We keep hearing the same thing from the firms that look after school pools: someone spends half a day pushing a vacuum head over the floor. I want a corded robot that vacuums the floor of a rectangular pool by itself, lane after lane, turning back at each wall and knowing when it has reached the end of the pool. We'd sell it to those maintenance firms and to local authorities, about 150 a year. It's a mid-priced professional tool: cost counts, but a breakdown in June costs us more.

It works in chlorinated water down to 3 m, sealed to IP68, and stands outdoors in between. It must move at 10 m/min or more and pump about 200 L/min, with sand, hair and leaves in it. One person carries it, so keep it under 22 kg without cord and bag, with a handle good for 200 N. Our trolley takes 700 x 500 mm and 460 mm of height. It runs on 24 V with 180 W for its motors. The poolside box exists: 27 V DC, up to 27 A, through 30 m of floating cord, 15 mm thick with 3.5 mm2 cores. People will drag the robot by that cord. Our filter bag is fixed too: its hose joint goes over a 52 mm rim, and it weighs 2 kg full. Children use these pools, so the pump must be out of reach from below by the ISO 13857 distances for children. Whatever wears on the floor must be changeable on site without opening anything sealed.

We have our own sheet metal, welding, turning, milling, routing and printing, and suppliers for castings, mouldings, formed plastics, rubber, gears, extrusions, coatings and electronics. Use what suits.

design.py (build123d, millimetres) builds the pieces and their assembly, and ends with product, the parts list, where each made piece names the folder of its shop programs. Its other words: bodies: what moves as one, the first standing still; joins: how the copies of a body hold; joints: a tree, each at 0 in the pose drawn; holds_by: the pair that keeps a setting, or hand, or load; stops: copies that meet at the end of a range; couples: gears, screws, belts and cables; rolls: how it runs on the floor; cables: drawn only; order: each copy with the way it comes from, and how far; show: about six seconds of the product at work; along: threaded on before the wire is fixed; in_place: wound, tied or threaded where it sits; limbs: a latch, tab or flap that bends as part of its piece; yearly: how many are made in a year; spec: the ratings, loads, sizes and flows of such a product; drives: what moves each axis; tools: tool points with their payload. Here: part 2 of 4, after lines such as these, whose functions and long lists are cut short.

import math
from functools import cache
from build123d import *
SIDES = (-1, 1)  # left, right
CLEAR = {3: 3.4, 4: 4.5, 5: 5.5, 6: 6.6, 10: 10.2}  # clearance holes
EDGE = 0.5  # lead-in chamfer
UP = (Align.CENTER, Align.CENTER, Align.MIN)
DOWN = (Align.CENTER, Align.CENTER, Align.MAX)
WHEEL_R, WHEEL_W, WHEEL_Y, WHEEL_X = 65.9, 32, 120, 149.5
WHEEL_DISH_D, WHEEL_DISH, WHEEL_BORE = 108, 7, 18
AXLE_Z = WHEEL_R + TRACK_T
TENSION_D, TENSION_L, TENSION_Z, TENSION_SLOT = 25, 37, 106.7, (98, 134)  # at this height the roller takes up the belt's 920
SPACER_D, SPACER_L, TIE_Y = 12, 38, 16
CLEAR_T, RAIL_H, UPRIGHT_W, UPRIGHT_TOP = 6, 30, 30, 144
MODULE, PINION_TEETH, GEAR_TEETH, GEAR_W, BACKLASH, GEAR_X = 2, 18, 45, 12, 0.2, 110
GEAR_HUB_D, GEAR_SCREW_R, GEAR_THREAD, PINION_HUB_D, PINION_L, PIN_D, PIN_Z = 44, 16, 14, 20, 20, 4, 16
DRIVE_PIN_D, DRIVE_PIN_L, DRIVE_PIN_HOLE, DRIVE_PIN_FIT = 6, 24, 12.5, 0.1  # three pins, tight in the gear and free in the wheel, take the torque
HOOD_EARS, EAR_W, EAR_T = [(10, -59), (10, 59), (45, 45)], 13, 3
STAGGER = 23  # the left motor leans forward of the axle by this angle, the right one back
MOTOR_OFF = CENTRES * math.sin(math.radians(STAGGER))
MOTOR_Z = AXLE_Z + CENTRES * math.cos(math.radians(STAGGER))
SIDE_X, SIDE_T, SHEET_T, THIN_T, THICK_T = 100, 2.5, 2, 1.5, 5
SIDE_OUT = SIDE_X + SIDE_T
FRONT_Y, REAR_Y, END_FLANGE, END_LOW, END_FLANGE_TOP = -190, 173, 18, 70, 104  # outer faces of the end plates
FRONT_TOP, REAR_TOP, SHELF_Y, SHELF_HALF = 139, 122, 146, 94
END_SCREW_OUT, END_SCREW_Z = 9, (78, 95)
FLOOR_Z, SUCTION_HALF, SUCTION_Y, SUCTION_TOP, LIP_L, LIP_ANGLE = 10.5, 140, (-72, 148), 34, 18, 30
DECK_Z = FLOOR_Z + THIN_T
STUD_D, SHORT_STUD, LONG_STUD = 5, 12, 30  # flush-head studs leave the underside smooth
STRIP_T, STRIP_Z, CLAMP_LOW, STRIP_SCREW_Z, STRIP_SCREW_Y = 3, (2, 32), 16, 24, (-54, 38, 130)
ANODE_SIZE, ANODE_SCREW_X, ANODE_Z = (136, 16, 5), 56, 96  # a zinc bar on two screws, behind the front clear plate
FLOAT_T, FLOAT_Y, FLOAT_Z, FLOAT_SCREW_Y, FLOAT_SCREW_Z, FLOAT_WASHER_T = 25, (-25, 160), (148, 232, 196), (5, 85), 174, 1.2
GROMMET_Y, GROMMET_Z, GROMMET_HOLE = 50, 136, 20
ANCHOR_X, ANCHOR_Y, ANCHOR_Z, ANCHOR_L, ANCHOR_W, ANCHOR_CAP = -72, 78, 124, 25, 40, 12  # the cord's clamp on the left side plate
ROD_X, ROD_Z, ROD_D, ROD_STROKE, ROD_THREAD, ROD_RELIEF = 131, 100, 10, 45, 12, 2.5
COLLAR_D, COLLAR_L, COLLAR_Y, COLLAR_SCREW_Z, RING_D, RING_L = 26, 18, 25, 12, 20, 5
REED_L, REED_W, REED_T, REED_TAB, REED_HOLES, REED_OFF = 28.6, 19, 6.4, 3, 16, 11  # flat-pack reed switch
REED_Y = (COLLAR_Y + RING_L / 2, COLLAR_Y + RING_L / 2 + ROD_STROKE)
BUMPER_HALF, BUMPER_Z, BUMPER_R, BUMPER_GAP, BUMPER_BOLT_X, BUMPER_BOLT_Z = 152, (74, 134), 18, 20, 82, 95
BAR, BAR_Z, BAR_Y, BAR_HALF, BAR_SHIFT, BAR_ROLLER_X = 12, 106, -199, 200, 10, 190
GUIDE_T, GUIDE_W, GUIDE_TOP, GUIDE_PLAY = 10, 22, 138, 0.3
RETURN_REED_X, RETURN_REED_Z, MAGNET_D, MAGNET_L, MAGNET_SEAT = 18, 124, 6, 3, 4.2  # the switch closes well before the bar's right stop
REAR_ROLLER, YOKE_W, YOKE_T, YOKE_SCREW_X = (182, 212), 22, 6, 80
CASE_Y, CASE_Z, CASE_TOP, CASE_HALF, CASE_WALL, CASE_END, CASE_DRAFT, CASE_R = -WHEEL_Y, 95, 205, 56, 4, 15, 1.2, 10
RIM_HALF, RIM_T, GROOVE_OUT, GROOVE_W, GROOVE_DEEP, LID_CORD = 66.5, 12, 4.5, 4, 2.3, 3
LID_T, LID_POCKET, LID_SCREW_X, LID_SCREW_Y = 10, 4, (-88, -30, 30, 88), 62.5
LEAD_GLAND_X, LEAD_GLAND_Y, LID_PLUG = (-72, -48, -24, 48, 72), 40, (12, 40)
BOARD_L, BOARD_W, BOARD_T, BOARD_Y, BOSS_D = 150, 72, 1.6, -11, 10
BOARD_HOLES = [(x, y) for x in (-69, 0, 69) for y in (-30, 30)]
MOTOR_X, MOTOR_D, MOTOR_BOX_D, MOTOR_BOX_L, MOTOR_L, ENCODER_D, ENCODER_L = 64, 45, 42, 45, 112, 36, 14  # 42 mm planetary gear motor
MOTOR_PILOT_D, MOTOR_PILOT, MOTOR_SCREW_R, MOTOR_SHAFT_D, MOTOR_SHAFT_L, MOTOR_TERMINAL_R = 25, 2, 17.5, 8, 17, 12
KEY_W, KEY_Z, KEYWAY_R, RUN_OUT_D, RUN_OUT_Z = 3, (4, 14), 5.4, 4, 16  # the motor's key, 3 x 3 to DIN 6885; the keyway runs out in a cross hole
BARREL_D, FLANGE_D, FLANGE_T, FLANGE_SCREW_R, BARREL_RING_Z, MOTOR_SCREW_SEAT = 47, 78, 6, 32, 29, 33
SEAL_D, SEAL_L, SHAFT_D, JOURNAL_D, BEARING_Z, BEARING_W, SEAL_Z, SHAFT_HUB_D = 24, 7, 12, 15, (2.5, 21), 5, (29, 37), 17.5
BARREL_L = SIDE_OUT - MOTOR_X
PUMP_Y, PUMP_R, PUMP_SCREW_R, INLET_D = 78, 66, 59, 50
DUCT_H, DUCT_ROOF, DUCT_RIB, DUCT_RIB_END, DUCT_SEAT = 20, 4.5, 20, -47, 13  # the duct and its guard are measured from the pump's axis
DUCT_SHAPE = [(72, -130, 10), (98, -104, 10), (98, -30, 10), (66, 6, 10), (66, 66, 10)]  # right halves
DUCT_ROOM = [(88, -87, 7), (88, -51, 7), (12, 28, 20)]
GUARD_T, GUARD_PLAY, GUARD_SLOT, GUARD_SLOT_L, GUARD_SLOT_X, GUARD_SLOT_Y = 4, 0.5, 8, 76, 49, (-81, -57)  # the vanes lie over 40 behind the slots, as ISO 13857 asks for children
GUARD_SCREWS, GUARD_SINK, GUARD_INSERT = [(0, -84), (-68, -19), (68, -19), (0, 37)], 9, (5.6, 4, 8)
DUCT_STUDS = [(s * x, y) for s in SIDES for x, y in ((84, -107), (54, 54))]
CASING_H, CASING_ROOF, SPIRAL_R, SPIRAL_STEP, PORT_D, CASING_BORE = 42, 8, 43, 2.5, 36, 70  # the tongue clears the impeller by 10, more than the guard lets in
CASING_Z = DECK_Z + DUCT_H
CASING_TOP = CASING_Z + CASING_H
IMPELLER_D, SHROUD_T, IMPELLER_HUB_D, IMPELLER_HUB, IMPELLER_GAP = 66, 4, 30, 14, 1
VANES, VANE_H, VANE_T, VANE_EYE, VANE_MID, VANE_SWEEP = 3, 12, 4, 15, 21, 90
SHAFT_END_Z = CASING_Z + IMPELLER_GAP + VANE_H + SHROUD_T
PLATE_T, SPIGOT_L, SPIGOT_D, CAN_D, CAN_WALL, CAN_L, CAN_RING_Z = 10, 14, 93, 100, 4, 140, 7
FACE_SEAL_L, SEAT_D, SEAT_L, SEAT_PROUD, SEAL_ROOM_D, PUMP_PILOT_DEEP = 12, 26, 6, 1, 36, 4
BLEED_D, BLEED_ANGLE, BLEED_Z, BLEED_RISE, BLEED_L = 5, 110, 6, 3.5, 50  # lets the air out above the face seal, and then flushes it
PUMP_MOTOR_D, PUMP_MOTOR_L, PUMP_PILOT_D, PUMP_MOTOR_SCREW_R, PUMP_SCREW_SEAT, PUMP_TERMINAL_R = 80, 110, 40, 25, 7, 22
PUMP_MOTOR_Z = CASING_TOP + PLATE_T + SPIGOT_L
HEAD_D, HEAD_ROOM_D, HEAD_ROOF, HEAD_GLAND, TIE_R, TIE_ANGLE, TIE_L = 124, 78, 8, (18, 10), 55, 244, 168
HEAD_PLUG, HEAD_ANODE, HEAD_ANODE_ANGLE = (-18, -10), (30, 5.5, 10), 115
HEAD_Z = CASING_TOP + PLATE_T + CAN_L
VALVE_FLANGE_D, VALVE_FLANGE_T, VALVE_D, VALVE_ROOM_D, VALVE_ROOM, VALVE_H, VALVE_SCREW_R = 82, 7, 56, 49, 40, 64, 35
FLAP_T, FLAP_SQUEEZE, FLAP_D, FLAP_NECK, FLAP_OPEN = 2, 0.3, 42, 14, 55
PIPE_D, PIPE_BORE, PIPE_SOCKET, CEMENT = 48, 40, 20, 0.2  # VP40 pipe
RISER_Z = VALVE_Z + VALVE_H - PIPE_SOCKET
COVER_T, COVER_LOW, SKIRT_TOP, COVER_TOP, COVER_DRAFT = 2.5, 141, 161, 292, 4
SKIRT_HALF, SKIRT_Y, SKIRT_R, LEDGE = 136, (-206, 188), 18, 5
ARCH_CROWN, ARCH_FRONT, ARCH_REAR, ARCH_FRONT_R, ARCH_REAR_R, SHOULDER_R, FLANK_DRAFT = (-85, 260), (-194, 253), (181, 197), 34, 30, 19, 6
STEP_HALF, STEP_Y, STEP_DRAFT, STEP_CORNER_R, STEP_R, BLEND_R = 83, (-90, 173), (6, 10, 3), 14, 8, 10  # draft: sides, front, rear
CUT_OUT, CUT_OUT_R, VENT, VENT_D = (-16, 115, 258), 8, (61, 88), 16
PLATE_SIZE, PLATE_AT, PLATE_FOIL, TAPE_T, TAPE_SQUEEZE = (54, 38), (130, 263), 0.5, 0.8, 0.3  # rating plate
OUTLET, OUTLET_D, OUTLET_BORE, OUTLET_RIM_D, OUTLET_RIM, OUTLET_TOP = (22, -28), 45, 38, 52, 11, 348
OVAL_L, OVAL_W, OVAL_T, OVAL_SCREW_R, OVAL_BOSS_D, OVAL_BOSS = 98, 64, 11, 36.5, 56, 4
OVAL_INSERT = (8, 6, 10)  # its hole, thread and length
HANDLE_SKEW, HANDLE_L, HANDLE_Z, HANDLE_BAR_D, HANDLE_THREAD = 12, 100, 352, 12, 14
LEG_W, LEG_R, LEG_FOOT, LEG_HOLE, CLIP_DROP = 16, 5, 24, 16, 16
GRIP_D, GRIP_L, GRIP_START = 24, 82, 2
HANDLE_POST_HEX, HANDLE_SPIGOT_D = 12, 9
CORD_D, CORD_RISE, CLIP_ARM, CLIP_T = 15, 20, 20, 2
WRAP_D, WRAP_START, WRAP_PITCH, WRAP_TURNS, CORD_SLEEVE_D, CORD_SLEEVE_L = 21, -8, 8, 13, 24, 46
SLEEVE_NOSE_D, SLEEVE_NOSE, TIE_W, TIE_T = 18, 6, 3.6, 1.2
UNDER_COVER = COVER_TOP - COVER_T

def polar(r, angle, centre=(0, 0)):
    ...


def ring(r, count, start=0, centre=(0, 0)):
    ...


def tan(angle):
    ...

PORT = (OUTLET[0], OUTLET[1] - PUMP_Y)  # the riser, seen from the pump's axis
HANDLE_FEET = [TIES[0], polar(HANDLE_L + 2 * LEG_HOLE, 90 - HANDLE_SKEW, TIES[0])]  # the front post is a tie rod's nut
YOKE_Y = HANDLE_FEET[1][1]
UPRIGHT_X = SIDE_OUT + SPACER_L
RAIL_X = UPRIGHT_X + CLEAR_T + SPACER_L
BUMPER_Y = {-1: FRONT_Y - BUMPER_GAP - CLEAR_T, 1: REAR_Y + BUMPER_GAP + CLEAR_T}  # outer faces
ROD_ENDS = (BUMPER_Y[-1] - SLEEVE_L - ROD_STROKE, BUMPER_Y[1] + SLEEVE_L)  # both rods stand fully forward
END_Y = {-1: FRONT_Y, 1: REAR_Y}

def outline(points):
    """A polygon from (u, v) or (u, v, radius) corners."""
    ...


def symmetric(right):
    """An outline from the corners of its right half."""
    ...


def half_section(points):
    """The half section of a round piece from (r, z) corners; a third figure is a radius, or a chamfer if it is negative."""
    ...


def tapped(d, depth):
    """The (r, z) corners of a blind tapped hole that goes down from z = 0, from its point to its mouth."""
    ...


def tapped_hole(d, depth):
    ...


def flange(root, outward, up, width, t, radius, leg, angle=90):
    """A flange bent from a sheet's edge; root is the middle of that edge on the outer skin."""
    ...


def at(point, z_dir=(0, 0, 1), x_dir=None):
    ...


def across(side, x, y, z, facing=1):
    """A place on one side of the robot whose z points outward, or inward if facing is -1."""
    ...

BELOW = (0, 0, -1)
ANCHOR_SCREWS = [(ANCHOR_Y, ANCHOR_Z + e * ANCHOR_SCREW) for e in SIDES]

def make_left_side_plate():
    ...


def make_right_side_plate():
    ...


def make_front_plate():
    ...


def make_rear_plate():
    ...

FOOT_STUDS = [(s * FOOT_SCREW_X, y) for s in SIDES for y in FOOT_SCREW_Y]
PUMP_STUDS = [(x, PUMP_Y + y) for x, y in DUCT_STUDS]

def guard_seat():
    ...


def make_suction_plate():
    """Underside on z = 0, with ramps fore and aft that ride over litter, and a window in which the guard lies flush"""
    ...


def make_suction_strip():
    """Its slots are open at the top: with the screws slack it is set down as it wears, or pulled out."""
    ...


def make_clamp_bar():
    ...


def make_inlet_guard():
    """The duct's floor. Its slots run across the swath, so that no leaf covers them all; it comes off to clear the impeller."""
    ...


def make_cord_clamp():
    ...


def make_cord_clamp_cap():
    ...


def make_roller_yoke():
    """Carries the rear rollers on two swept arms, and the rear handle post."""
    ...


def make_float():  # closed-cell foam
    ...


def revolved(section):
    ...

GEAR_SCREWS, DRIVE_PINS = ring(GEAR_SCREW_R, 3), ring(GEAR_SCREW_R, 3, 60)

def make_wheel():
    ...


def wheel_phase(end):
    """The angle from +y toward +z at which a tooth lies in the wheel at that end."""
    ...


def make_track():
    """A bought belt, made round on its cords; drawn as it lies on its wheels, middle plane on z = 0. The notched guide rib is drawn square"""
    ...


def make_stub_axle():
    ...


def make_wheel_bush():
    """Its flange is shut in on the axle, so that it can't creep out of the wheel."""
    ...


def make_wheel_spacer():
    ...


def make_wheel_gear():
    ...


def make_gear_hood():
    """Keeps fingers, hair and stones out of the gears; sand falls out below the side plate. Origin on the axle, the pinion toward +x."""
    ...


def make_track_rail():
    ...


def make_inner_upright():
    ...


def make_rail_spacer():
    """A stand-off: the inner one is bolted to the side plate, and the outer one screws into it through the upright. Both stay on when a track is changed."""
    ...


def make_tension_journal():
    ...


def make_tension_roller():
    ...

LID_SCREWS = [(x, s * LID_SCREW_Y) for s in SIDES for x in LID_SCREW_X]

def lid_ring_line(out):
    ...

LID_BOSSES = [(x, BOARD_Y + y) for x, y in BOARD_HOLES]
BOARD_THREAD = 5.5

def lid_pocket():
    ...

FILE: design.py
def make_case_lid():
    """Sealing face on z = 0. The board hangs on the bosses in its pocket; the closed case is leak tested at 0.5 bar through the plug's hole."""
    pocket = lid_pocket()
    with BuildPart() as lid:
        with BuildSketch():
            RectangleRounded(2 * SIDE_X, 2 * RIM_HALF, 4)
            for d, spots in ((CLEAR[4], LID_SCREWS), (12, [(x, LEAD_GLAND_Y) for x in LEAD_GLAND_X]), (5, [LID_PLUG])):
                with Locations(*spots):
                    Circle(d / 2, mode=Mode.SUBTRACT)
        extrude(amount=LID_T)
        extrude(pocket, amount=LID_POCKET, mode=Mode.SUBTRACT)
        with Locations(*[at((*p, 0), BELOW) for p in LID_BOSSES]):
            add(tapped_hole(3, BOARD_THREAD), mode=Mode.SUBTRACT)
    return lid.part


def make_lid_seal():
    path = lid_ring_line(GROOVE_OUT).outer_wire()
    with BuildPart() as seal:
        with BuildSketch(Plane(path @ 0, z_dir=path % 0)):
            Circle(LID_CORD / 2)
        sweep(path=path)
    return seal.part


def make_control_board():
    with BuildPart() as board:
        with BuildSketch():
            RectangleRounded(BOARD_L, BOARD_W, 3)
            with Locations(*BOARD_HOLES):
                Circle(3.2 / 2, mode=Mode.SUBTRACT)
        extrude(amount=BOARD_T)
    return board.part


def cartridge_section():
    """Motor face on z = 0: pilot, bore of the two 6802 bearings, shoulder, and the bore of the two lip seals. The motor's pilot shuts the bearings in."""
    r, top, seat, stop = BARREL_D / 2 - 0.03, BARREL_L + FLANGE_T, SEAL_D / 2, BEARING_Z[1] + BEARING_W
    root, lip = BARREL_D / 2 - 1.55, 2.65 / 2  # groove for a 2 mm O-ring
    return half_section([(MOTOR_PILOT_D / 2, 0, -EDGE), (r, 0, -1), (r, BARREL_RING_Z - lip), (root, BARREL_RING_Z - lip), (root, BARREL_RING_Z + lip), (r, BARREL_RING_Z + lip),
                         (r, BARREL_L), (FLANGE_D / 2, BARREL_L, -0.3), (FLANGE_D / 2, top, -EDGE), (seat, top, -EDGE), (seat, SEAL_Z[0]), (seat - 1.2, SEAL_Z[0]), (seat - 1.2, stop), (seat - 0.004, stop),
                         (seat - 0.004, BEARING_Z[0] + 0.3), (MOTOR_PILOT_D / 2, MOTOR_PILOT + 0.2)])


def make_seal_cartridge():
    top = BARREL_L + FLANGE_T
    with BuildPart() as cartridge:
        revolve(cartridge_section(), Axis.Z)
        with Locations(*[(*p, top) for p in ring(MOTOR_SCREW_R, 4)]):
            CounterBoreHole(CLEAR[4] / 2, 4, top - MOTOR_SCREW_SEAT)
        with Locations(*[(*p, top) for p in ring(FLANGE_SCREW_R, 4, 45)]):
            CounterSinkHole(CLEAR[5] / 2, 11.2 / 2, counter_sink_angle=90)
    return cartridge.part


SHAFT_L = GEAR_X + PINION_L - MOTOR_X


JOURNALS = [(BEARING_Z[0], BEARING_Z[0] + BEARING_W), (BEARING_Z[1], BEARING_Z[1] + BEARING_W + 1)]
JOURNAL_FIT, SHAFT_FIT = 0.006, -0.02  # k5 and f7
SHAFT_BORE_END = MOTOR_SHAFT_L + 2


def output_shaft_section(stock=0):
    """A bearing sits on each side of the collar, so that the motor's shaft carries torque only. stock: what is left a side for grinding."""
    bore, r, seat, (inner, outer) = MOTOR_SHAFT_D / 2, (SHAFT_D + SHAFT_FIT) / 2 + stock, (JOURNAL_D + JOURNAL_FIT) / 2 + stock, JOURNALS
    return half_section([(bore, inner[0], -0.3), (seat, inner[0], -EDGE), (seat, inner[1]), (SHAFT_HUB_D / 2, inner[1], -0.3), (SHAFT_HUB_D / 2, outer[0], -0.3), (seat, outer[0]), (seat, outer[1], -EDGE),
                         (r, outer[1]), (r, SHAFT_L, -0.8), (0, SHAFT_L), (0, SHAFT_BORE_END + bore / tan(70)), (bore, SHAFT_BORE_END)])


def make_output_shaft():
    with BuildPart() as shaft:
        revolve(output_shaft_section(), Axis.Z)
        Box(KEYWAY_R, KEY_W, RUN_OUT_Z - 1, align=(Align.MIN, Align.CENTER, Align.MIN), mode=Mode.SUBTRACT)
        with Locations(at((0, 0, RUN_OUT_Z), (1, 0, 0))):
            Cylinder(RUN_OUT_D / 2, SHAFT_HUB_D, align=UP, mode=Mode.SUBTRACT)
        with Locations(at((0, 0, SHAFT_L - PINION_L + PIN_Z), (1, 0, 0))):
            Cylinder(PIN_D / 2, 2 * SHAFT_D, mode=Mode.SUBTRACT)
    return shaft.part


MOTOR_TAIL = MOTOR_L + ENCODER_L


def make_gear_motor():
    """Face on z = 0; the encoder's cap is at its tail."""
    pilot, bore = MOTOR_PILOT_D / 2 - 0.02, MOTOR_SHAFT_D / 2 + 0.03
    with BuildPart() as motor:
        revolve(half_section([(0, -MOTOR_TAIL), (ENCODER_D / 2, -MOTOR_TAIL, 1), (ENCODER_D / 2, -MOTOR_L), (MOTOR_D / 2, -MOTOR_L, 2), (MOTOR_D / 2, -MOTOR_BOX_L), (MOTOR_BOX_D / 2, -MOTOR_BOX_L),
                              (MOTOR_BOX_D / 2, 0), (pilot, 0), (pilot, MOTOR_PILOT), (pilot - 2.5, MOTOR_PILOT), (pilot - 2.5, 1), (bore, 1), (bore, -20), (0, -20)]), Axis.Z)
        with Locations(*ring(MOTOR_SCREW_R, 4)):
            Hole(4 / 2, 8)
        with Locations(*[(*p, -MOTOR_TAIL) for p in ring(MOTOR_TERMINAL_R, 2) + [(0, 0)]]):  # terminals, and the encoder's lead between them
            Box(1, 5, 5, align=DOWN)
    return motor.part


def make_gear_motor_shaft():
    """With its key, which comes with the motor."""
    with BuildPart() as shaft:
        revolve(half_section([(0, -19.9), (MOTOR_SHAFT_D / 2 - 0.01, -19.9), (MOTOR_SHAFT_D / 2 - 0.01, MOTOR_SHAFT_L, -EDGE), (0, MOTOR_SHAFT_L)]), Axis.Z)
        with Locations((0, 0, KEY_Z[0])):
            Box(KEYWAY_R - 0.2, KEY_W - 0.02, KEY_Z[1] - KEY_Z[0], align=(Align.MIN, Align.CENTER, Align.MIN))
    return shaft.part



def volute():
    """The spiral widens clockwise in four quarter arcs, and runs on to the port."""
    centre, r, arcs = (0, 0), SPIRAL_R, []
    for a in (0, -90, -180, -270):
        centre, r = polar(-SPIRAL_STEP / 2 if a == 0 else -SPIRAL_STEP, a, centre), r + (SPIRAL_STEP / 2 if a == 0 else SPIRAL_STEP)
        arcs.append(Edge.make_three_point_arc(*[polar(r, a - k * 45, centre) for k in range(3)]))
    start, end = arcs[0] @ 0, arcs[-1] @ 1
    with BuildSketch() as room:
        add(Face(Wire(arcs + [Edge.make_line(end, start)])))
        add(outline([(end.X, end.Y), (end.X, end.Y - 20), polar(PORT_D / 2, -8, PORT), polar(PORT_D / 2, 164, PORT), polar(SPIRAL_R - 1, -42), (0, end.Y)]))
        with Locations(PORT):
            Circle(PORT_D / 2 + 0.5)
        fillet([v for v in room.vertices() if math.dist((v.X, v.Y), polar(SPIRAL_R, -44)) < 6], 1.5)
    return room.sketch


def casing_outline():
    with BuildSketch() as shape:
        Circle(PUMP_R)
        with Locations(PORT):
            Circle(VALVE_FLANGE_D / 2 + 1)
        with BuildLine():
            span = math.hypot(*PORT)
            way, open_by = math.degrees(math.atan2(PORT[1], PORT[0])), math.degrees(math.acos((PUMP_R - VALVE_FLANGE_D / 2 - 1) / span))
            Polyline(polar(PUMP_R, way + open_by), polar(VALVE_FLANGE_D / 2 + 1, way + open_by, PORT), polar(VALVE_FLANGE_D / 2 + 1, way - open_by, PORT), polar(PUMP_R, way - open_by), close=True)
        make_face()
    return shape.sketch


CASING_HOLES = [(CLEAR[6], p) for p in ring(PUMP_SCREW_R, 4)] + [(CLEAR[5], p) for p in ring(VALVE_SCREW_R, 2, 0, PORT)]


GUARD_REBATE = GUARD_T - THIN_T
SEAT_BORES = {CLEAR[5]: 11, CLEAR[6]: 13}  # for the heads and washers of the casing's screws


def duct_room():
    """A funnel from the guard's slots to the impeller's eye; a rib backs the guard in the middle."""
    rib = [(DUCT_RIB / 2, DUCT_RIB_END, DUCT_RIB / 2 - 1), (DUCT_RIB / 2, *DUCT_ROOM[0][1:])]
    return symmetric(rib + DUCT_ROOM)


def make_inlet_duct():
    """Lies on the suction plate with z = 0. The casing stands on it, and the guard closes it below."""
    with BuildPart() as duct:
        extrude(symmetric(DUCT_SHAPE), amount=DUCT_H)
        extrude(guard_seat(), amount=GUARD_REBATE, dir=(0, 0, 1), mode=Mode.SUBTRACT)
        extrude(duct_room(), amount=DUCT_H - DUCT_ROOF, mode=Mode.SUBTRACT)
        Hole(INLET_D / 2)
        for d, spot in CASING_HOLES:
            with Locations(at((*spot, 0), BELOW)):
                CounterBoreHole(d / 2, SEAT_BORES[d] / 2, DUCT_SEAT)
        with Locations(*DUCT_STUDS):
            Hole(CLEAR[5] / 2 + 0.25)
        with Locations(*[(*p, GUARD_REBATE) for p in GUARD_SCREWS]):
            Cylinder(GUARD_INSERT[0] / 2, GUARD_INSERT[2] + 2, align=UP, mode=Mode.SUBTRACT)
    return duct.part


def make_pump_casing():
    """Open below, where the duct's roof closes it."""
    shape, room = casing_outline(), volute()
    with BuildPart() as casing:
        extrude(shape, amount=CASING_H, dir=(0, 0, 1))
        extrude(room, amount=CASING_H - CASING_ROOF, dir=(0, 0, 1), mode=Mode.SUBTRACT)
        for d, spot in CASING_HOLES + [(CASING_BORE, (0, 0)), (PORT_D, PORT)]:
            with Locations(spot):
                Cylinder(d / 2, CASING_H, align=UP, mode=Mode.SUBTRACT)
    return casing.part


def impeller_section():
    """Back of the shroud on z = 0."""
    return half_section([(0, -SHROUD_T - VANE_H), (IMPELLER_D / 2, -SHROUD_T - VANE_H), (IMPELLER_D / 2, 0, -EDGE), (IMPELLER_HUB_D / 2, 0), (IMPELLER_HUB_D / 2, IMPELLER_HUB, -EDGE),
                         (SHAFT_D / 2, IMPELLER_HUB, -EDGE), (SHAFT_D / 2, 0), (0, 0)])


def vanes():
    """Swept back for a clockwise run, seen from above."""
    tip = IMPELLER_D / 2 - VANE_T / 2 - 0.3
    with BuildSketch() as blades:
        with PolarLocations(0, VANES):
            SlotArc(Edge.make_three_point_arc(polar(VANE_EYE, 0), polar(VANE_MID, VANE_SWEEP / 2), polar(tip, VANE_SWEEP)), VANE_T)
    return blades.sketch


def make_impeller():
    blades = Pos(0, 0, -SHROUD_T) * vanes()
    with BuildPart() as impeller:
        revolve(impeller_section(), Axis.Z)
        split(bisect_by=Plane.XY.offset(-SHROUD_T))
        extrude(blades, amount=VANE_H, dir=BELOW)
        Hole(CLEAR[5] / 2)
        with Locations(at((0, 0, IMPELLER_HUB / 2), (1, 0, 0))):
            Cylinder(5 / 2, IMPELLER_HUB_D, align=UP, mode=Mode.SUBTRACT)
    return impeller.part


def can_spigot(foot):
    """From the flange to the spigot's end, with the groove for a 3 mm O-ring."""
    r, root, lip = SPIGOT_D / 2 - 0.04, SPIGOT_D / 2 - 2.35, 4.15 / 2
    return [(r, foot), (r, foot + CAN_RING_Z - lip), (root, foot + CAN_RING_Z - lip), (root, foot + CAN_RING_Z + lip), (r, foot + CAN_RING_Z + lip), (r, foot + SPIGOT_L, -1)]


SEAT_Z = SHAFT_END_Z + IMPELLER_HUB + FACE_SEAL_L - CASING_TOP
BACK_SEAL_Z = PLATE_T + SPIGOT_L - PUMP_PILOT_DEEP
BLEED_MOUTH = (*polar(PUMP_R, BLEED_ANGLE), BLEED_Z)
BLEED_WAY = Vector(*polar(-1, BLEED_ANGLE), -tan(BLEED_RISE)).normalized()


def seal_plate_section():
    """Sits on the casing with z = 0. Above the face seal lie a room packed with grease and a lip seal as the second barrier."""
    top, pilot, roof, floor = PLATE_T + SPIGOT_L, CASING_BORE / 2 - 0.1, SEAT_Z + SEAT_PROUD, BACK_SEAL_Z - SEAL_L
    return half_section([(SEAL_ROOM_D / 2, -CASING_ROOF, -EDGE), (pilot, -CASING_ROOF, -1), (pilot, 0), (PUMP_R, 0, -EDGE), (PUMP_R, PLATE_T, -EDGE), *can_spigot(PLATE_T),
                         (PUMP_PILOT_D / 2, top, -EDGE), (PUMP_PILOT_D / 2, BACK_SEAL_Z), (SEAL_D / 2, BACK_SEAL_Z, -EDGE), (SEAL_D / 2, floor), (9, floor), (9, SEAT_Z + SEAT_L),
                         (SEAT_D / 2, SEAT_Z + SEAT_L), (SEAT_D / 2, roof, -EDGE), (SEAL_ROOM_D / 2, roof)])


def make_seal_plate():
    bleed = revolved(half_section([(0, -1), (BLEED_D / 2, -1), (BLEED_D / 2, BLEED_L), (0, BLEED_L + BLEED_D / 2 / tan(59))]))
    with BuildPart() as plate:
        revolve(seal_plate_section(), Axis.Z)
        with Locations(Plane(BLEED_MOUTH, z_dir=BLEED_WAY)):
            add(bleed, mode=Mode.SUBTRACT)
        with Locations(*ring(PUMP_SCREW_R, 4), *ring(TIE_R, 4, TIE_ANGLE)):
            Hole(6 / 2)
        with Locations(*[at((*p, -CASING_ROOF), BELOW) for p in ring(PUMP_MOTOR_SCREW_R, 4, 45)]):
            CounterBoreHole(CLEAR[5] / 2, 5, PUMP_SCREW_SEAT)
    return plate.part


def motor_can_section():
    low = [(CAN_D / 2 - CAN_WALL, SPIGOT_L + 2), (SPIGOT_D / 2, SPIGOT_L + 1), (SPIGOT_D / 2, 0, -1), (CAN_D / 2, 0, -EDGE)]
    return half_section(low + [(p[0], CAN_L - p[1], *p[2:]) for p in low[::-1]])


def make_motor_can():
    return revolved(motor_can_section())


def pump_head_section():
    """Sits on the can with z = 0."""
    roof = PLATE_T - HEAD_ROOF
    return half_section([(0, roof), (HEAD_ROOM_D / 2, roof), (HEAD_ROOM_D / 2, -SPIGOT_L, -EDGE), *[(p[0], -p[1], *p[2:]) for p in can_spigot(0)[::-1]], (HEAD_D / 2, 0, -EDGE), (HEAD_D / 2, PLATE_T, -1), (0, PLATE_T)])


def make_pump_head():
    with BuildPart() as head:
        revolve(pump_head_section(), Axis.Z)
        with Locations(*ring(TIE_R, 4, TIE_ANGLE)):
            Hole(CLEAR[6] / 2)
        with Locations(HEAD_GLAND):
            Hole(16 / 2)
        with Locations(HEAD_PLUG, polar(TIE_R, HEAD_ANODE_ANGLE)):  # for the leak test, and for the anode
            Hole(5 / 2)
    return head.part


def make_pump_motor():
    """Face on z = 0, shaft downward."""
    with BuildPart() as motor:
        revolve(half_section([(0, PUMP_MOTOR_L), (PUMP_MOTOR_D / 2, PUMP_MOTOR_L, 4), (PUMP_MOTOR_D / 2, 0, -1), (PUMP_PILOT_D / 2 - 0.02, 0), (PUMP_PILOT_D / 2 - 0.02, -3), (SHAFT_D / 2 + 0.03, -3),
                              (SHAFT_D / 2 + 0.03, 14), (24.5, 14), (24.5, 80), (SHAFT_D / 2 + 0.03, 80), (SHAFT_D / 2 + 0.03, 104), (0, 104)]), Axis.Z)
        with Locations(*ring(PUMP_MOTOR_SCREW_R, 4, 45)):
            Hole(5 / 2, 10)
        with Locations(*[(*p, PUMP_MOTOR_L) for p in ring(PUMP_TERMINAL_R, 2)]):  # terminals
            Box(1, 6, 6, align=UP)
    return motor.part


PUMP_SHAFT_L, PUMP_FLAT = PUMP_MOTOR_Z - SHAFT_END_Z, 5


def make_pump_rotor():
    r = SHAFT_D / 2 - 0.01
    with BuildPart() as rotor:
        revolve(half_section([(0, 10 - PUMP_SHAFT_L), (2.5, 10 - PUMP_SHAFT_L), (2.5, -PUMP_SHAFT_L), (r, -PUMP_SHAFT_L, -EDGE), (r, 14.2), (24, 14.2), (24, 79.8), (r, 79.8), (r, 103.8), (0, 103.8)]), Axis.Z)
        with Locations((PUMP_FLAT, 0, -PUMP_SHAFT_L)):
            Box(4, 10, IMPELLER_HUB - 1, align=(Align.MIN, Align.CENTER, Align.MIN), mode=Mode.SUBTRACT)
    return rotor.part


def make_face_seal():
    """The turning half: bellows, spring and carbon ring. The bellows is drawn as free, under the shaft's size."""
    grip = SHAFT_D / 2 - 0.2
    return revolved(half_section([(grip, 0), (12, 0), (12, 2), (10.5, 2), (10.5, 8), (12, 8), (12, 10.5), (9.5, 10.5), (9.5, FACE_SEAL_L), (7, FACE_SEAL_L), (7, 8), (grip, 8)]))


def make_flap():
    """The gasket under the valve body; its tongue is the non-return flap."""
    with BuildPart() as flap:
        with BuildSketch():
            Circle(VALVE_FLANGE_D / 2)
            RectangleRounded(FLAP_D + 5, FLAP_D + 5, 2, mode=Mode.SUBTRACT)
            Circle(FLAP_D / 2)
            Rectangle(FLAP_NECK, VALVE_D / 2, align=(Align.CENTER, Align.MAX))
            with Locations(*ring(VALVE_SCREW_R, 2)):
                Circle(CLEAR[5] / 2, mode=Mode.SUBTRACT)
        extrude(amount=FLAP_T)
    return flap.part


def valve_body_section():
    seat, socket = VALVE_H - PIPE_SOCKET, (PIPE_D + CEMENT) / 2
    return half_section([(VALVE_ROOM_D / 2, 0, -EDGE), (VALVE_FLANGE_D / 2, 0, -EDGE), (VALVE_FLANGE_D / 2, VALVE_FLANGE_T, -EDGE), (VALVE_D / 2, VALVE_FLANGE_T), (VALVE_D / 2, VALVE_H, -EDGE),
                         (socket, VALVE_H, -1), (socket, seat), (PIPE_BORE / 2, seat), (PIPE_BORE / 2, VALVE_ROOM + 2), (VALVE_ROOM_D / 2, VALVE_ROOM - 2.5)])


def make_valve_body():
    with BuildPart() as body:
        revolve(valve_body_section(), Axis.Z)
        with Locations(*ring(VALVE_SCREW_R, 2)):
            Hole(CLEAR[5] / 2)
    return body.part


RISER_L = UNDER_COVER - RISER_Z


def make_riser_pipe():
    return make_ring(PIPE_D, PIPE_BORE, RISER_L)


# Cover, outlet and handle

def cover_body(inset):
    """The cover's outer body, or the room inside it if inset is the wall."""
    low, lean = COVER_LOW - 8, tan(COVER_DRAFT)

    def block(half, y0, y1, top, side, front, rear):
        drop = top - low
        plan = lambda z, k: Wire.make_polygon([(s * (half - inset + k * tan(side)), y, z) for s, y in ((-1, y0 + inset - k * tan(front)), (1, y0 + inset - k * tan(front)), (1, y1 - inset + k * tan(rear)), (-1, y1 - inset + k * tan(rear)))])
        return Solid.make_loft([plan(low, drop - inset), plan(top - inset, 0)], ruled=True)

    upright = lambda solid: [e for e in solid.edges() if e.bounding_box().size.Z > 10]
    rise = (SKIRT_TOP - COVER_LOW) * lean
    skirt = block(SKIRT_HALF - rise, SKIRT_Y[0] + rise, SKIRT_Y[1] - rise, SKIRT_TOP, *[COVER_DRAFT] * 3)
    skirt = skirt.fillet(SKIRT_R - inset, upright(skirt))
    skirt = skirt.fillet(4 - inset, skirt.edges().group_by(Axis.Z)[-1])

    front, rear = [(y + e * (SKIRT_TOP - low) * lean - e * (LEDGE + rise), low) for e, y in zip(SIDES, SKIRT_Y)]
    side = Face(Wire([Edge.make_line(front, ARCH_FRONT), Edge.make_three_point_arc(ARCH_FRONT, ARCH_CROWN, (rear[0] - (ARCH_REAR[1] - low) * lean, ARCH_REAR[1])),
                      Edge.make_line((rear[0] - (ARCH_REAR[1] - low) * lean, ARCH_REAR[1]), rear), Edge.make_line(rear, front)]))
    for radius, k in ((ARCH_FRONT_R, 0), (ARCH_REAR_R, -1)):
        side = side.fillet_2d(radius, [side.vertices().sort_by(Axis.Y)[-2 if k else -1]] if k == 0 else [max((v for v in side.vertices() if v.Y > low + 1), key=lambda v: v.X)])
    if inset:
        side = Face(side.outer_wire().offset_2d(-inset, Kind.INTERSECTION))
    arch = Solid.extrude(Plane.YZ.offset(-SKIRT_HALF - 10) * side, (2 * SKIRT_HALF + 20, 0, 0))
    arch = (arch & block(SKIRT_HALF - LEDGE - rise - (COVER_TOP - SKIRT_TOP) * tan(FLANK_DRAFT), -300, 300, COVER_TOP, FLANK_DRAFT, 0, 0)).solid()
    arch = arch.fillet(SHOULDER_R - inset, [e for e in arch.edges() if abs(e.center().X) > STEP_HALF and e.bounding_box().max.Z > COVER_LOW])

    step = block(STEP_HALF, *STEP_Y, COVER_TOP, *STEP_DRAFT)
    step = step.fillet(STEP_CORNER_R - inset, upright(step))
    step = step.fillet(STEP_R - inset, step.edges().group_by(Axis.Z)[-1])

    body = arch.fuse(step).clean().solid()
    seam = [e for e in new_edges(arch, step, combined=body) if e.center().Z > SKIRT_TOP]
    body = body.fillet(BLEND_R + inset, seam)
    return body.fuse(skirt).clean().solid()


COVER_HOLES = [(PIPE_BORE, OUTLET), (VENT_D, VENT)] + [(CLEAR[6] + 1.4, p) for p in ring(OVAL_SCREW_R, 2, 0, OUTLET)] + [(HANDLE_SPIGOT_D + 1, p) for p in HANDLE_FEET]


def make_cover():
    """Drawn as it stands. One rear corner is cut away for the cord; the round hole lets the air out."""
    outer, room = cover_body(0), cover_body(COVER_T)
    with BuildPart() as cover:
        add(outer)
        add(room, mode=Mode.SUBTRACT)
        split(bisect_by=Plane.XY.offset(COVER_LOW))
        with BuildSketch(Plane.XY.offset(CUT_OUT[2])):
            with Locations(CUT_OUT[:2]):
                RectangleRounded(100, 100, CUT_OUT_R, align=(Align.MAX, Align.MIN))
        extrude(amount=COVER_TOP, mode=Mode.SUBTRACT)
        for d, spot in COVER_HOLES:
            with Locations((*spot, COVER_TOP)):
                Hole(d / 2, 2 * COVER_T)
    return cover.part


def make_label(t):
    with BuildPart() as plate:
        with BuildSketch():
            RectangleRounded(*PLATE_SIZE, 3)
        extrude(amount=t)
    return plate.part


def make_rating_plate():
    return make_label(PLATE_FOIL)


def oval():
    end, far = OVAL_L / 2 - OVAL_SCREW_R, OVAL_SCREW_R
    lean = math.degrees(math.acos((OVAL_W / 2 - end) / far))
    with BuildSketch() as shape:
        Circle(OVAL_W / 2)
        with Locations(*ring(far, 2)):
            Circle(end)
        for s in SIDES:
            add(outline([(s * u, v) for u, v in (polar(OVAL_W / 2, lean), polar(end, lean, (far, 0)), polar(end, -lean, (far, 0)), polar(OVAL_W / 2, -lean))]))
    return shape.sketch


def make_oval_flange():
    """One sits on the cover; its twin is cemented to the riser under the cover and has two inserts."""
    shape = oval()
    with BuildPart() as part:
        extrude(shape, amount=OVAL_T, dir=(0, 0, 1))
        Cylinder(OVAL_BOSS_D / 2, OVAL_T + OVAL_BOSS, align=UP)
        Hole((PIPE_D + CEMENT) / 2)
        with Locations(*ring(OVAL_SCREW_R, 2)):
            Hole(OVAL_INSERT[0] / 2)
    return part.part


def outlet_socket_section():
    """The bag's hose joint goes over the rim."""
    top, foot = OUTLET_TOP - COVER_TOP, OVAL_T + OVAL_BOSS
    return half_section([(OUTLET_BORE / 2, 0, -1), (PIPE_D / 2, 0, -1), (PIPE_D / 2, foot), (OUTLET_D / 2, foot + 1.5), (OUTLET_D / 2, top - OUTLET_RIM - 3.5), (OUTLET_RIM_D / 2, top - OUTLET_RIM),
                         (OUTLET_RIM_D / 2, top, 2), (OUTLET_BORE / 2 + 2, top, -1), (OUTLET_BORE / 2 + 2, top - 8), (OUTLET_BORE / 2, top - 10)])


def make_outlet_socket():
    return revolved(outlet_socket_section())


LEG_H = HANDLE_Z - COVER_TOP


def make_handle_leg():
    """Inner face on x = 0, foot toward +x. The lower hole takes the cord clip."""
    bend = LEG_R + THICK_T
    with BuildPart() as leg:
        with BuildSketch(Plane.YZ):
            add(outline([(-LEG_W / 2, bend), (LEG_W / 2, bend), (LEG_W / 2, LEG_H + 10, 5), (-LEG_W / 2, LEG_H + 10, 5)]))
        extrude(amount=THICK_T, dir=(1, 0, 0))
        add(flange((0, 0, bend), BELOW, (1, 0, 0), LEG_W, THICK_T, LEG_R, LEG_FOOT - bend))
        with Locations((LEG_HOLE, 0, THICK_T)):
            Hole(CLEAR[6] / 2, THICK_T)
        with Locations(at((THICK_T, 0, LEG_H), (1, 0, 0))):
            CounterSinkHole(CLEAR[5] / 2, 11.2 / 2, THICK_T, counter_sink_angle=90)
        with Locations(at((THICK_T, 0, LEG_H - CLIP_DROP), (1, 0, 0))):
            Hole(CLEAR[5] / 2, THICK_T)
    return leg.part


def tapped_bar_section(outside, d):
    hole, length = tapped(d, HANDLE_THREAD), outside[-1][1]
    return half_section([(u, -v) for u, v in hole] + outside + [(u, length + v) for u, v in hole[::-1]])


def handle_bar_section():
    return tapped_bar_section([(HANDLE_BAR_D / 2, z, -EDGE) for z in (0, HANDLE_L)], 5)


def make_handle_bar():
    return revolved(handle_bar_section())


def grip_section():
    return half_section([(HANDLE_BAR_D / 2 + 0.05, 0), (GRIP_D / 2, 0, 3), (GRIP_D / 2, GRIP_L, 3), (HANDLE_BAR_D / 2 + 0.05, GRIP_L)])


def make_grip():
    return revolved(grip_section())


POST_FEET = (HEAD_Z + PLATE_T, REAR_TOP + YOKE_T)  # on the pump head, on the yoke


def handle_post_section(k):
    """The cover lies on the shoulder; the spigot goes through it, so that the handle is screwed down on metal."""
    r, shoulder = HANDLE_POST_HEX / math.sqrt(3), UNDER_COVER - POST_FEET[k]
    return tapped_bar_section([(r, 0, -1), (r, shoulder, -EDGE), (HANDLE_SPIGOT_D / 2, shoulder), (HANDLE_SPIGOT_D / 2, shoulder + COVER_T, -0.3)], 6)


def make_handle_post(k):
    with BuildPart() as post:
        revolve(handle_post_section(k), Axis.Z)
        with BuildSketch():
            RegularPolygon(HANDLE_POST_HEX / 2, 6, major_radius=False)
        extrude(amount=COVER_TOP - POST_FEET[k], mode=Mode.INTERSECT)
    return post.part


def make_front_post():
    return make_handle_post(0)


def make_rear_post():
    return make_handle_post(1)


def make_cord_clip():  # the band's two ends and its lining are drawn as one
    """Tab on z = 0 round its screw; the cord runs along x."""
    r = WRAP_D / 2 + CLIP_T
    with BuildPart() as clip:
        with BuildSketch(Plane.YZ):
            with Locations((CLIP_ARM, r)):
                Circle(r)
            with Locations((-6, 0)):
                Rectangle(CLIP_ARM + 6, CLIP_T, align=Align.MIN)
            with Locations((CLIP_ARM, r)):
                Circle(WRAP_D / 2, mode=Mode.SUBTRACT)
        extrude(amount=6, both=True)
        Hole(CLEAR[5] / 2)
    return clip.part


def make_cord_wrap():
    turn = Helix(WRAP_PITCH, WRAP_PITCH * WRAP_TURNS - WRAP_PITCH, WRAP_D / 2)
    band = half_section([(CORD_D / 2, 0), (WRAP_D / 2, 0, -1), (WRAP_D / 2, WRAP_PITCH - 1, -1), (CORD_D / 2, WRAP_PITCH - 1)])
    with BuildPart() as wrap:
        sweep(band, path=turn, is_frenet=True)
    return wrap.part


def cord_sleeve_section():
    return half_section([(WRAP_D / 2, 0), (CORD_SLEEVE_D / 2, 0, -0.5), (CORD_SLEEVE_D / 2, 26), (SLEEVE_NOSE_D / 2, CORD_SLEEVE_L - SLEEVE_NOSE), (SLEEVE_NOSE_D / 2, CORD_SLEEVE_L),
                         (CORD_D / 2, CORD_SLEEVE_L), (CORD_D / 2, WRAP_PITCH), (WRAP_D / 2, WRAP_PITCH)])


def make_cord_sleeve():
    return revolved(cord_sleeve_section())


def make_sleeve_tie():
    with BuildPart() as tie:
        Cylinder(SLEEVE_NOSE_D / 2 + TIE_T, TIE_W, align=UP)
        with Locations((0, 0, TIE_W / 2)):
            Box(5, SLEEVE_NOSE_D / 2 + 4, TIE_W + 1.4, align=(Align.CENTER, Align.MIN, Align.CENTER))
        Hole(SLEEVE_NOSE_D / 2)
    return tie.part


# Standard parts

KEY = {3: 2.5, 4: 3, 5: 4, 6: 5}
FLATS = {3: 5.5, 4: 7, 5: 8, 6: 10, 10: 16}


def make_ring(d, bore, length):
    with BuildPart() as part:
        Cylinder(d / 2, length, align=UP)
        if bore:
            Hole(bore / 2)
    return part.part


def socket_screw(head, d, length, key, top, deep):
    with BuildPart() as screw:
        revolve(half_section([(0, -length), (d / 2, -length, -min(0.12 * d, 0.6)), *head, (0, top)]), Axis.Z)
        with BuildSketch(Plane.XY.offset(top)):
            RegularPolygon(key / 2, 6, major_radius=False)
        extrude(amount=-deep, mode=Mode.SUBTRACT)
    return screw.part


@cache
def make_cap_screw(d, length):
    r = {3: 5.5, 4: 7, 5: 8.5, 6: 10}[d] / 2
    return socket_screw([(d / 2, 0), (r, 0), (r, d, -0.1 * d)], d, length, KEY[d], d, 0.55 * d)

@cache
def make_button_screw(d, length):
    r, h = {3: 5.7, 4: 7.6, 5: 9.5, 6: 10.5}[d] / 2, 0.55 * d
    return socket_screw([(d / 2, 0), (r, 0), (r, 0.15 * h), (0.9 * r, 0.4 * h), (0.7 * r, 0.73 * h), (0.42 * r, h)], d, length, KEY[d - 1] if d > 3 else 2, h, 0.6 * h)


@cache
def make_countersunk_screw(d, length):
    return socket_screw([(d / 2, -0.62 * d), (1.12 * d, 0)], d, length, KEY[d - 1], 0, 0.44 * d)


@cache
def make_set_screw(d, length):
    return socket_screw([(d / 2, 0)], d, length, d / 2, 0, 0.39 * length)


def hexagon(flats, height):
    edge = min(flats * 0.07, height / 4)
    with BuildPart() as head:
        revolve(half_section([(0, 0), (flats * 0.58, 0, -edge), (flats * 0.58, height, -edge), (0, height)]), Axis.Z)
        with BuildSketch():
            RegularPolygon(flats / 2, 6, major_radius=False)
        extrude(amount=height, mode=Mode.INTERSECT)
    return head.part


@cache
def make_hex_bolt(d, length):
    head = hexagon(FLATS[d], {4: 2.8, 6: 4}[d])
    with BuildPart() as bolt:
        add(head)
        revolve(half_section([(0, -length), (d / 2, -length, -0.6), (d / 2, 0), (0, 0)]), Axis.Z)
    return bolt.part


def make_coach_bolt(length):
    """DIN 603 M6: its square neck can't turn in a slot."""
    with BuildPart() as bolt:
        revolve(half_section([(0, -length), (3, -length, -0.6), (3, 0), (8, 0), (8, 0.6), (6.2, 2), (3.4, 3.1), (0, 3.5)]), Axis.Z)
        Box(6.2, 6.2, 4, align=DOWN)
    return bolt.part


def make_stud(length):
    return revolved(half_section([(0, 0), (STUD_D / 2, 0), (STUD_D / 2, length, -0.6), (0, length)]))


def make_drive_pin():
    return revolved(half_section([(0, 0), (DRIVE_PIN_D / 2, 0, -0.6), (DRIVE_PIN_D / 2, DRIVE_PIN_L, -0.6), (0, DRIVE_PIN_L)]))


def make_bar_anode():
    with BuildPart() as anode:
        with BuildSketch():
            RectangleRounded(*ANODE_SIZE[:2], 4)
            with Locations(*ring(ANODE_SCREW_X, 2)):
                Circle(CLEAR[4] / 2, mode=Mode.SUBTRACT)
        extrude(amount=ANODE_SIZE[2])
    return anode.part


@cache
def make_lock_nut(d):
    body, height = {3: (2.4, 4), 4: (3.2, 5), 5: (4.7, 6.2), 6: (5.2, 7), 10: (8.4, 11.4)}[d]
    head = hexagon(FLATS[d], body)
    with BuildPart() as nut:
        add(head)
        with Locations((0, 0, body)):
            Cone(FLATS[d] * 0.47, FLATS[d] * 0.4, height - body, align=UP)
        Hole(d / 2)
    return nut.part


WASHER = {4: (9, 4.3, 0.8), 5: (10, 5.3, 1), 6: (12, 6.4, 1.6), 10: (20, 10.5, 2)}
LARGE_WASHER = (18, 6.4, 1.6)


def make_washer(d):
    return make_ring(*WASHER[d])


def make_o_ring(bore, cord):
    with BuildPart() as seal:
        Torus((bore + cord) / 2, cord / 2)
    return seal.part


def make_lip_seal(d, shaft, length):
    """Drawn as free: the lip 0.35 into its shaft, and the rubber rim 0.1 into its bore."""
    r = shaft / 2
    return revolved(half_section([(r + 0.6, 0), (d / 2 + 0.1, 0), (d / 2 + 0.1, length), (d / 2 - 1.2, length), (d / 2 - 1.2, 1.5), (r + 1.8, 1.5), (r + 1.8, length - 0.8), (r + 0.2, length - 0.8), (r - 0.35, length - 1.2), (r - 0.35, length - 3)]))


GLANDS = {12: (15, 16.8, 22, 3.5), 16: (19, 21.3, 25, 8), 25: (30, 32, 32, CORD_D)}  # flats, cap, height, cable


@cache
def make_gland(d):
    flats, cap, height, cable = GLANDS[d]
    head = hexagon(flats, 3.5)
    with BuildPart() as gland:
        revolve(half_section([(0, -8), (d / 2, -8), (d / 2, 5.5), (cap / 2, 5.5), (cap / 2, height - 5), (cap * 0.36, height), (0, height)]), Axis.Z)
        add(head)
        Hole(cable / 2)
    return gland.part


def make_grommet():
    r, t = GROMMET_HOLE / 2, SIDE_T
    return revolved(half_section([(r - 3, -2), (r + 3, -2), (r + 3, 0), (r, 0), (r, t), (r + 3, t), (r + 3, t + 2), (r - 3, t + 2)]))


def make_reed_switch():
    """The capsule lies along x; the tab with its two holes lies toward +y."""
    with BuildPart() as reed:
        Box(REED_L, 8, REED_T, align=UP)
        with Locations((0, REED_W / 2 - 4, 0)):
            Box(REED_L, REED_W, REED_TAB, align=UP)
        with Locations(*[(e * REED_HOLES / 2, REED_OFF) for e in SIDES]):
            Hole(3.2 / 2)
    return reed.part


def make_spring_pin():
    """Drawn as it sits, squeezed from 4.5, and without its slot"""
    return revolved(half_section([(PIN_D / 2 - 0.8, 0), (PIN_D / 2, 0, -0.4), (PIN_D / 2, PINION_HUB_D, -0.4), (PIN_D / 2 - 0.8, PINION_HUB_D)]))


# Places. Left comes before right, and front before rear.

def on_side(side, x, y=0, z=0):
    """For flat pieces drawn in (y, z): their thickness lies from x outward."""
    return lambda t: at((x if side > 0 else -x - t, y, z), (1, 0, 0))


def turned_to(side, angle):
    """A turn about an outward axis, given from +y toward +z."""
    return Rot(0, 0, side * angle)


CORNERS = [(s, e) for s in SIDES for e in SIDES]
AXLES = [across(s, SIDE_OUT, e * WHEEL_Y, AXLE_Z) for s, e in CORNERS]
WHEELS = [across(s, WHEEL_X, e * WHEEL_Y, AXLE_Z) * turned_to(s, wheel_phase(e)) for s, e in CORNERS]
MOTORS = [across(s, MOTOR_X, CASE_Y + s * MOTOR_OFF, MOTOR_Z) for s in SIDES]


def pinion_phase(side):
    line = 90 - side * STAGGER
    return line + 180 + 180 / PINION_TEETH + (line - wheel_phase(-1)) * GEAR_TEETH / PINION_TEETH


SHAFTS = [place * turned_to(s, pinion_phase(s)) for s, place in zip(SIDES, MOTORS)]
HOODS = [place * turned_to(s, 90 - s * STAGGER) for s, place in zip(SIDES, AXLES[::2])]
ANODE = at((0, FRONT_Y, ANODE_Z), (0, -1, 0))
SLEEVES = [at((s * ROD_X, BUMPER_Y[e], ROD_Z), (0, e, 0)) for s, e in CORNERS]
BALLS = [at((s * ROD_X, ROD_ENDS[e > 0], ROD_Z), (0, e, 0)) for s, e in CORNERS]
COLLARS = [at((s * ROD_X, COLLAR_Y, ROD_Z), (0, 1, 0), (0, 0, 1)) for s in SIDES]
REEDS = [at((s * SIDE_OUT, y, ROD_Z), (s, 0, 0), (0, -s, 0)) for s in SIDES for y in REED_Y] + [at((RETURN_REED_X, FRONT_Y, RETURN_REED_Z), (0, -1, 0))]
BUMPER_BOLTS = [at((s * BUMPER_BOLT_X, END_Y[e], BUMPER_BOLT_Z), (0, e, 0)) for e in SIDES for s in SIDES]
RETURN_BAR = Pos(BAR_SHIFT, BAR_Y, BAR_Z + BAR)
DRAGS = [Pos(s * (SIDE_OUT + GUIDE_T / 2), BAR_Y, BAR_Z + BAR) for s in SIDES]
ROLLERS = [RETURN_BAR * Pos(s * BAR_ROLLER_X, 0, 0) for s in SIDES] + [Pos(s * REAR_ROLLER[0], REAR_ROLLER[1], REAR_TOP + YOKE_T) for s in SIDES]
RAIL_TIES = [across(s, 0, e * TIE_Y, AXLE_Z) for s, e in CORNERS]
TENSIONERS = [across(s, 0, 0, TENSION_Z) for s in SIDES]
CASE = Pos(0, CASE_Y, CASE_TOP)
BOARD = CASE * Pos(0, BOARD_Y, 0) * Rot(180, 0, 0)
HANDLE = Pos(*HANDLE_FEET[0], COVER_TOP) * Rot(0, 0, 90 - HANDLE_SKEW) * Pos(LEG_HOLE, 0, 0)  # x runs along the bar from the front leg
LEGS = [HANDLE * Rot(0, 0, 180), HANDLE * Pos(HANDLE_L, 0, 0)]
CLIP = LEGS[1] * at((THICK_T, 0, LEG_H - CLIP_DROP), (1, 0, 0)) * Rot(0, 0, -CORD_RISE)
CORD = CLIP * at((0, CLIP_ARM, WRAP_D / 2 + CLIP_T), (-1, 0, 0))  # z runs along the cord, away from the robot
RATING = Plane((STEP_HALF + (COVER_TOP - PLATE_AT[1]) * tan(STEP_DRAFT[0]), *PLATE_AT), x_dir=(0, 1, 0), z_dir=(1, 0, tan(STEP_DRAFT[0])))
FLIP = Rot(180, 0, 0)


def up(z):
    return Pos(0, 0, z)


def on_pump(z, spot=(0, 0)):
    return Pos(spot[0], PUMP_Y + spot[1], z)


CASING_SCREWS = {size: [on_pump(DECK_Z + DUCT_SEAT, p) * FLIP for d, p in CASING_HOLES if d == CLEAR[size]] for size in (5, 6)}
TEST_PLUGS = [CASE * Pos(*LID_PLUG, LID_T), on_pump(HEAD_Z + PLATE_T, HEAD_PLUG)]
PUMP_ANODE = on_pump(HEAD_Z + PLATE_T, polar(TIE_R, HEAD_ANODE_ANGLE))


if __name__ == "__main__":
    wheel, bush, spacer, oval_flange = make_wheel(), make_wheel_bush(), make_rail_spacer(), make_oval_flange()
    track, reed, washer5, washer6, large_washer = make_track(), make_reed_switch(), make_washer(5), make_washer(6), make_ring(*LARGE_WASHER)
    seal_washer = make_ring(9, 5.7, 1)

    def many(piece, places):
        return [place * piece for place in places]

    assembly = Compound(children=[
        Pos(0, 0, FLOOR_Z) * make_suction_plate(),  # Suction plate-1
        Pos(-SIDE_X, 0, 0) * make_left_side_plate(),  # Left side plate-1
        Pos(SIDE_X, 0, 0) * make_right_side_plate(),  # Right side plate-1
        *many(make_stud(SHORT_STUD), [Pos(*p, FLOOR_Z) for p in FOOT_STUDS]),  # Foot stud
        *many(make_lock_nut(5), [Pos(*p, DECK_Z + SIDE_T) for p in FOOT_STUDS]),  # Foot nut
        *many(make_stud(LONG_STUD), [Pos(*p, FLOOR_Z) for p in PUMP_STUDS]),  # Duct stud
        *many(washer5, [Pos(*p, CASING_Z) for p in PUMP_STUDS]),  # Duct washer
        *many(make_lock_nut(5), [Pos(*p, CASING_Z + WASHER[5][2]) for p in PUMP_STUDS]),  # Duct nut
        on_pump(FLOOR_Z) * make_inlet_guard(),  # Inlet guard-1
        *many(make_countersunk_screw(4, 12), [on_pump(FLOOR_Z, p) * FLIP for p in GUARD_SCREWS]),  # Guard screw
        *many(make_ring(*GUARD_INSERT), [on_pump(FLOOR_Z + GUARD_T, p) for p in GUARD_SCREWS]),  # Guard insert
        *many(make_suction_strip(), [on_side(s, SUCTION_HALF, STRIP_SCREW_Y[1], STRIP_SCREW_Z)(STRIP_T) for s in SIDES]),  # Suction strip
        *many(make_clamp_bar(), [on_side(s, SUCTION_HALF + STRIP_T, STRIP_SCREW_Y[1], STRIP_SCREW_Z)(THIN_T) for s in SIDES]),  # Clamp bar
        *many(make_hex_bolt(4, 14), [across(s, SUCTION_HALF + STRIP_T + THIN_T, y, STRIP_SCREW_Z) for s in SIDES for y in STRIP_SCREW_Y]),  # Strip screw
        *many(make_lock_nut(4), [across(s, SUCTION_HALF - THIN_T, y, STRIP_SCREW_Z, -1) for s in SIDES for y in STRIP_SCREW_Y]),  # Strip nut
        Pos(0, FRONT_Y, 0) * make_front_plate(),  # Front plate-1
        Pos(0, REAR_Y, 0) * make_rear_plate(),  # Rear plate-1
        *many(make_button_screw(5, 22), [across(s, SIDE_OUT + GUIDE_T, FRONT_Y - END_SCREW_OUT, z) for s in SIDES for z in END_SCREW_Z]),  # Front screw
        *many(make_button_screw(5, 12), [across(s, SIDE_OUT, REAR_Y + END_SCREW_OUT, z) for s in SIDES for z in END_SCREW_Z]),  # Rear screw
        *many(make_lock_nut(5), [across(s, SIDE_X - SHEET_T, END_Y[e] + e * END_SCREW_OUT, z, -1) for e in SIDES for s in SIDES for z in END_SCREW_Z]),  # End nut
        up(REAR_TOP) * make_roller_yoke(),  # Roller yoke-1
        *many(make_button_screw(5, 16), [Pos(s * YOKE_SCREW_X, YOKE_Y, REAR_TOP + YOKE_T) for s in SIDES]),  # Yoke screw
        *many(make_lock_nut(5), [at((s * YOKE_SCREW_X, YOKE_Y, REAR_TOP - SHEET_T), BELOW) for s in SIDES]),  # Yoke nut
        *many(make_float(), [on_side(s, SIDE_X - FLOAT_T)(FLOAT_T) for s in SIDES]),  # Float
        *many(make_button_screw(5, 35), [across(s, SIDE_OUT, y, FLOAT_SCREW_Z) for s in SIDES for y in FLOAT_SCREW_Y]),  # Float screw
        *many(make_ring(25, 5.3, FLOAT_WASHER_T), [across(s, SIDE_X - FLOAT_T, y, FLOAT_SCREW_Z, -1) for s in SIDES for y in FLOAT_SCREW_Y]),  # Float washer
        *many(make_lock_nut(5), [across(s, SIDE_X - FLOAT_T - FLOAT_WASHER_T, y, FLOAT_SCREW_Z, -1) for s in SIDES for y in FLOAT_SCREW_Y]),  # Float nut
        *many(make_grommet(), [across(s, SIDE_X, GROMMET_Y, GROMMET_Z) for s in SIDES]),  # Grommet
        at((ANCHOR_X, ANCHOR_Y + ANCHOR_L / 2, ANCHOR_Z), (0, -1, 0), (0, 0, 1)) * make_cord_clamp(),  # Cord clamp-1
        at((ANCHOR_X, ANCHOR_Y - ANCHOR_L / 2, ANCHOR_Z), (0, 1, 0), (0, 0, 1)) * make_cord_clamp_cap(),  # Cord clamp cap-1
        *many(make_button_screw(5, 50), [across(-1, SIDE_OUT, *p) for p in ANCHOR_SCREWS]),  # Cord clamp screw
        *many(make_lock_nut(5), [at((ANCHOR_X + ANCHOR_CAP, *p), (1, 0, 0)) for p in ANCHOR_SCREWS]),  # Cord clamp nut
        ANODE * make_bar_anode(),  # Chassis anode-1
        *many(make_button_screw(4, 14), [ANODE * Pos(*p, ANODE_SIZE[2]) for p in ring(ANODE_SCREW_X, 2)]),  # Anode screw
        *many(make_lock_nut(4), [ANODE * Pos(*p, -SHEET_T) * FLIP for p in ring(ANODE_SCREW_X, 2)]),  # Anode nut

        *many(make_stub_axle(), AXLES),  # Stub axle
        *many(make_washer(10), [p * up(-SIDE_T) * FLIP for p in AXLES]),  # Axle washer
        *many(make_lock_nut(10), [p * up(-SIDE_T - WASHER[10][2]) * FLIP for p in AXLES]),  # Axle nut
        *many(wheel, WHEELS),  # Wheel
        *many(bush, [p * up(WHEEL_W - WHEEL_DISH) for p in WHEELS] + [p * up(WHEEL_DISH) * FLIP for p in WHEELS[1::2]]),  # Wheel bush
        *many(make_wheel_spacer(), [p * up(GEAR_X - WHEEL_X) for p in WHEELS[1::2]]),  # Wheel spacer
        *many(make_wheel_gear(), [p * up(GEAR_X - WHEEL_X) for p in WHEELS[::2]]),  # Wheel gear
        *many(make_washer(4), [p * Pos(*q, WHEEL_W - WHEEL_DISH) for p in WHEELS[::2] for q in GEAR_SCREWS]),  # Gear washer
        *many(make_cap_screw(4, 30), [p * Pos(*q, WHEEL_W - WHEEL_DISH + WASHER[4][2]) for p in WHEELS[::2] for q in GEAR_SCREWS]),  # Gear screw
        *many(make_drive_pin(), [p * Pos(*q, WHEEL_DISH - DRIVE_PIN_HOLE) for p in WHEELS[::2] for q in DRIVE_PINS]),  # Drive pin
        *many(make_gear_hood(), HOODS),  # Gear hood
        *many(make_stud(SHORT_STUD), [p * Pos(*q, -SIDE_T) for p in HOODS for q in HOOD_EARS]),  # Hood stud
        *many(make_lock_nut(5), [p * Pos(*q, EAR_T) for p in HOODS for q in HOOD_EARS]),  # Hood nut
        *many(track, [at((s * (WHEEL_X + WHEEL_W / 2), 0, AXLE_Z), (1, 0, 0)) for s in SIDES]),  # Track
        *many(make_inner_upright(), [on_side(s, UPRIGHT_X, 0, AXLE_Z)(CLEAR_T) for s in SIDES]),  # Inner upright
        *many(make_track_rail(), [on_side(s, RAIL_X, 0, AXLE_Z)(CLEAR_T) for s in SIDES]),  # Track rail
        *many(spacer, [p * up(SIDE_OUT) for p in RAIL_TIES] + [p * up(UPRIGHT_X + CLEAR_T) for p in RAIL_TIES]),  # Rail spacer
        *many(make_tension_journal(), [p * up(UPRIGHT_X + CLEAR_T) for p in TENSIONERS]),  # Tension journal
        *many(washer6, [p * up(RAIL_X + CLEAR_T) for p in RAIL_TIES]),  # Rail washer
        *many(make_cap_screw(6, 16), [p * up(RAIL_X + CLEAR_T + WASHER[6][2]) for p in RAIL_TIES]),  # Rail screw
        *many(make_lock_nut(6), [p * up(SIDE_X) * FLIP for p in RAIL_TIES]),  # Rail nut
        *many(make_tension_roller(), [p * up(UPRIGHT_X + CLEAR_T + (SPACER_L - TENSION_L) / 2) for p in TENSIONERS]),  # Tension roller
        *many(large_washer, [p * up(RAIL_X + CLEAR_T) for p in TENSIONERS]),  # Tension washer
        *many(make_coach_bolt(60), [p * up(UPRIGHT_X) * FLIP for p in TENSIONERS]),  # Tension bolt
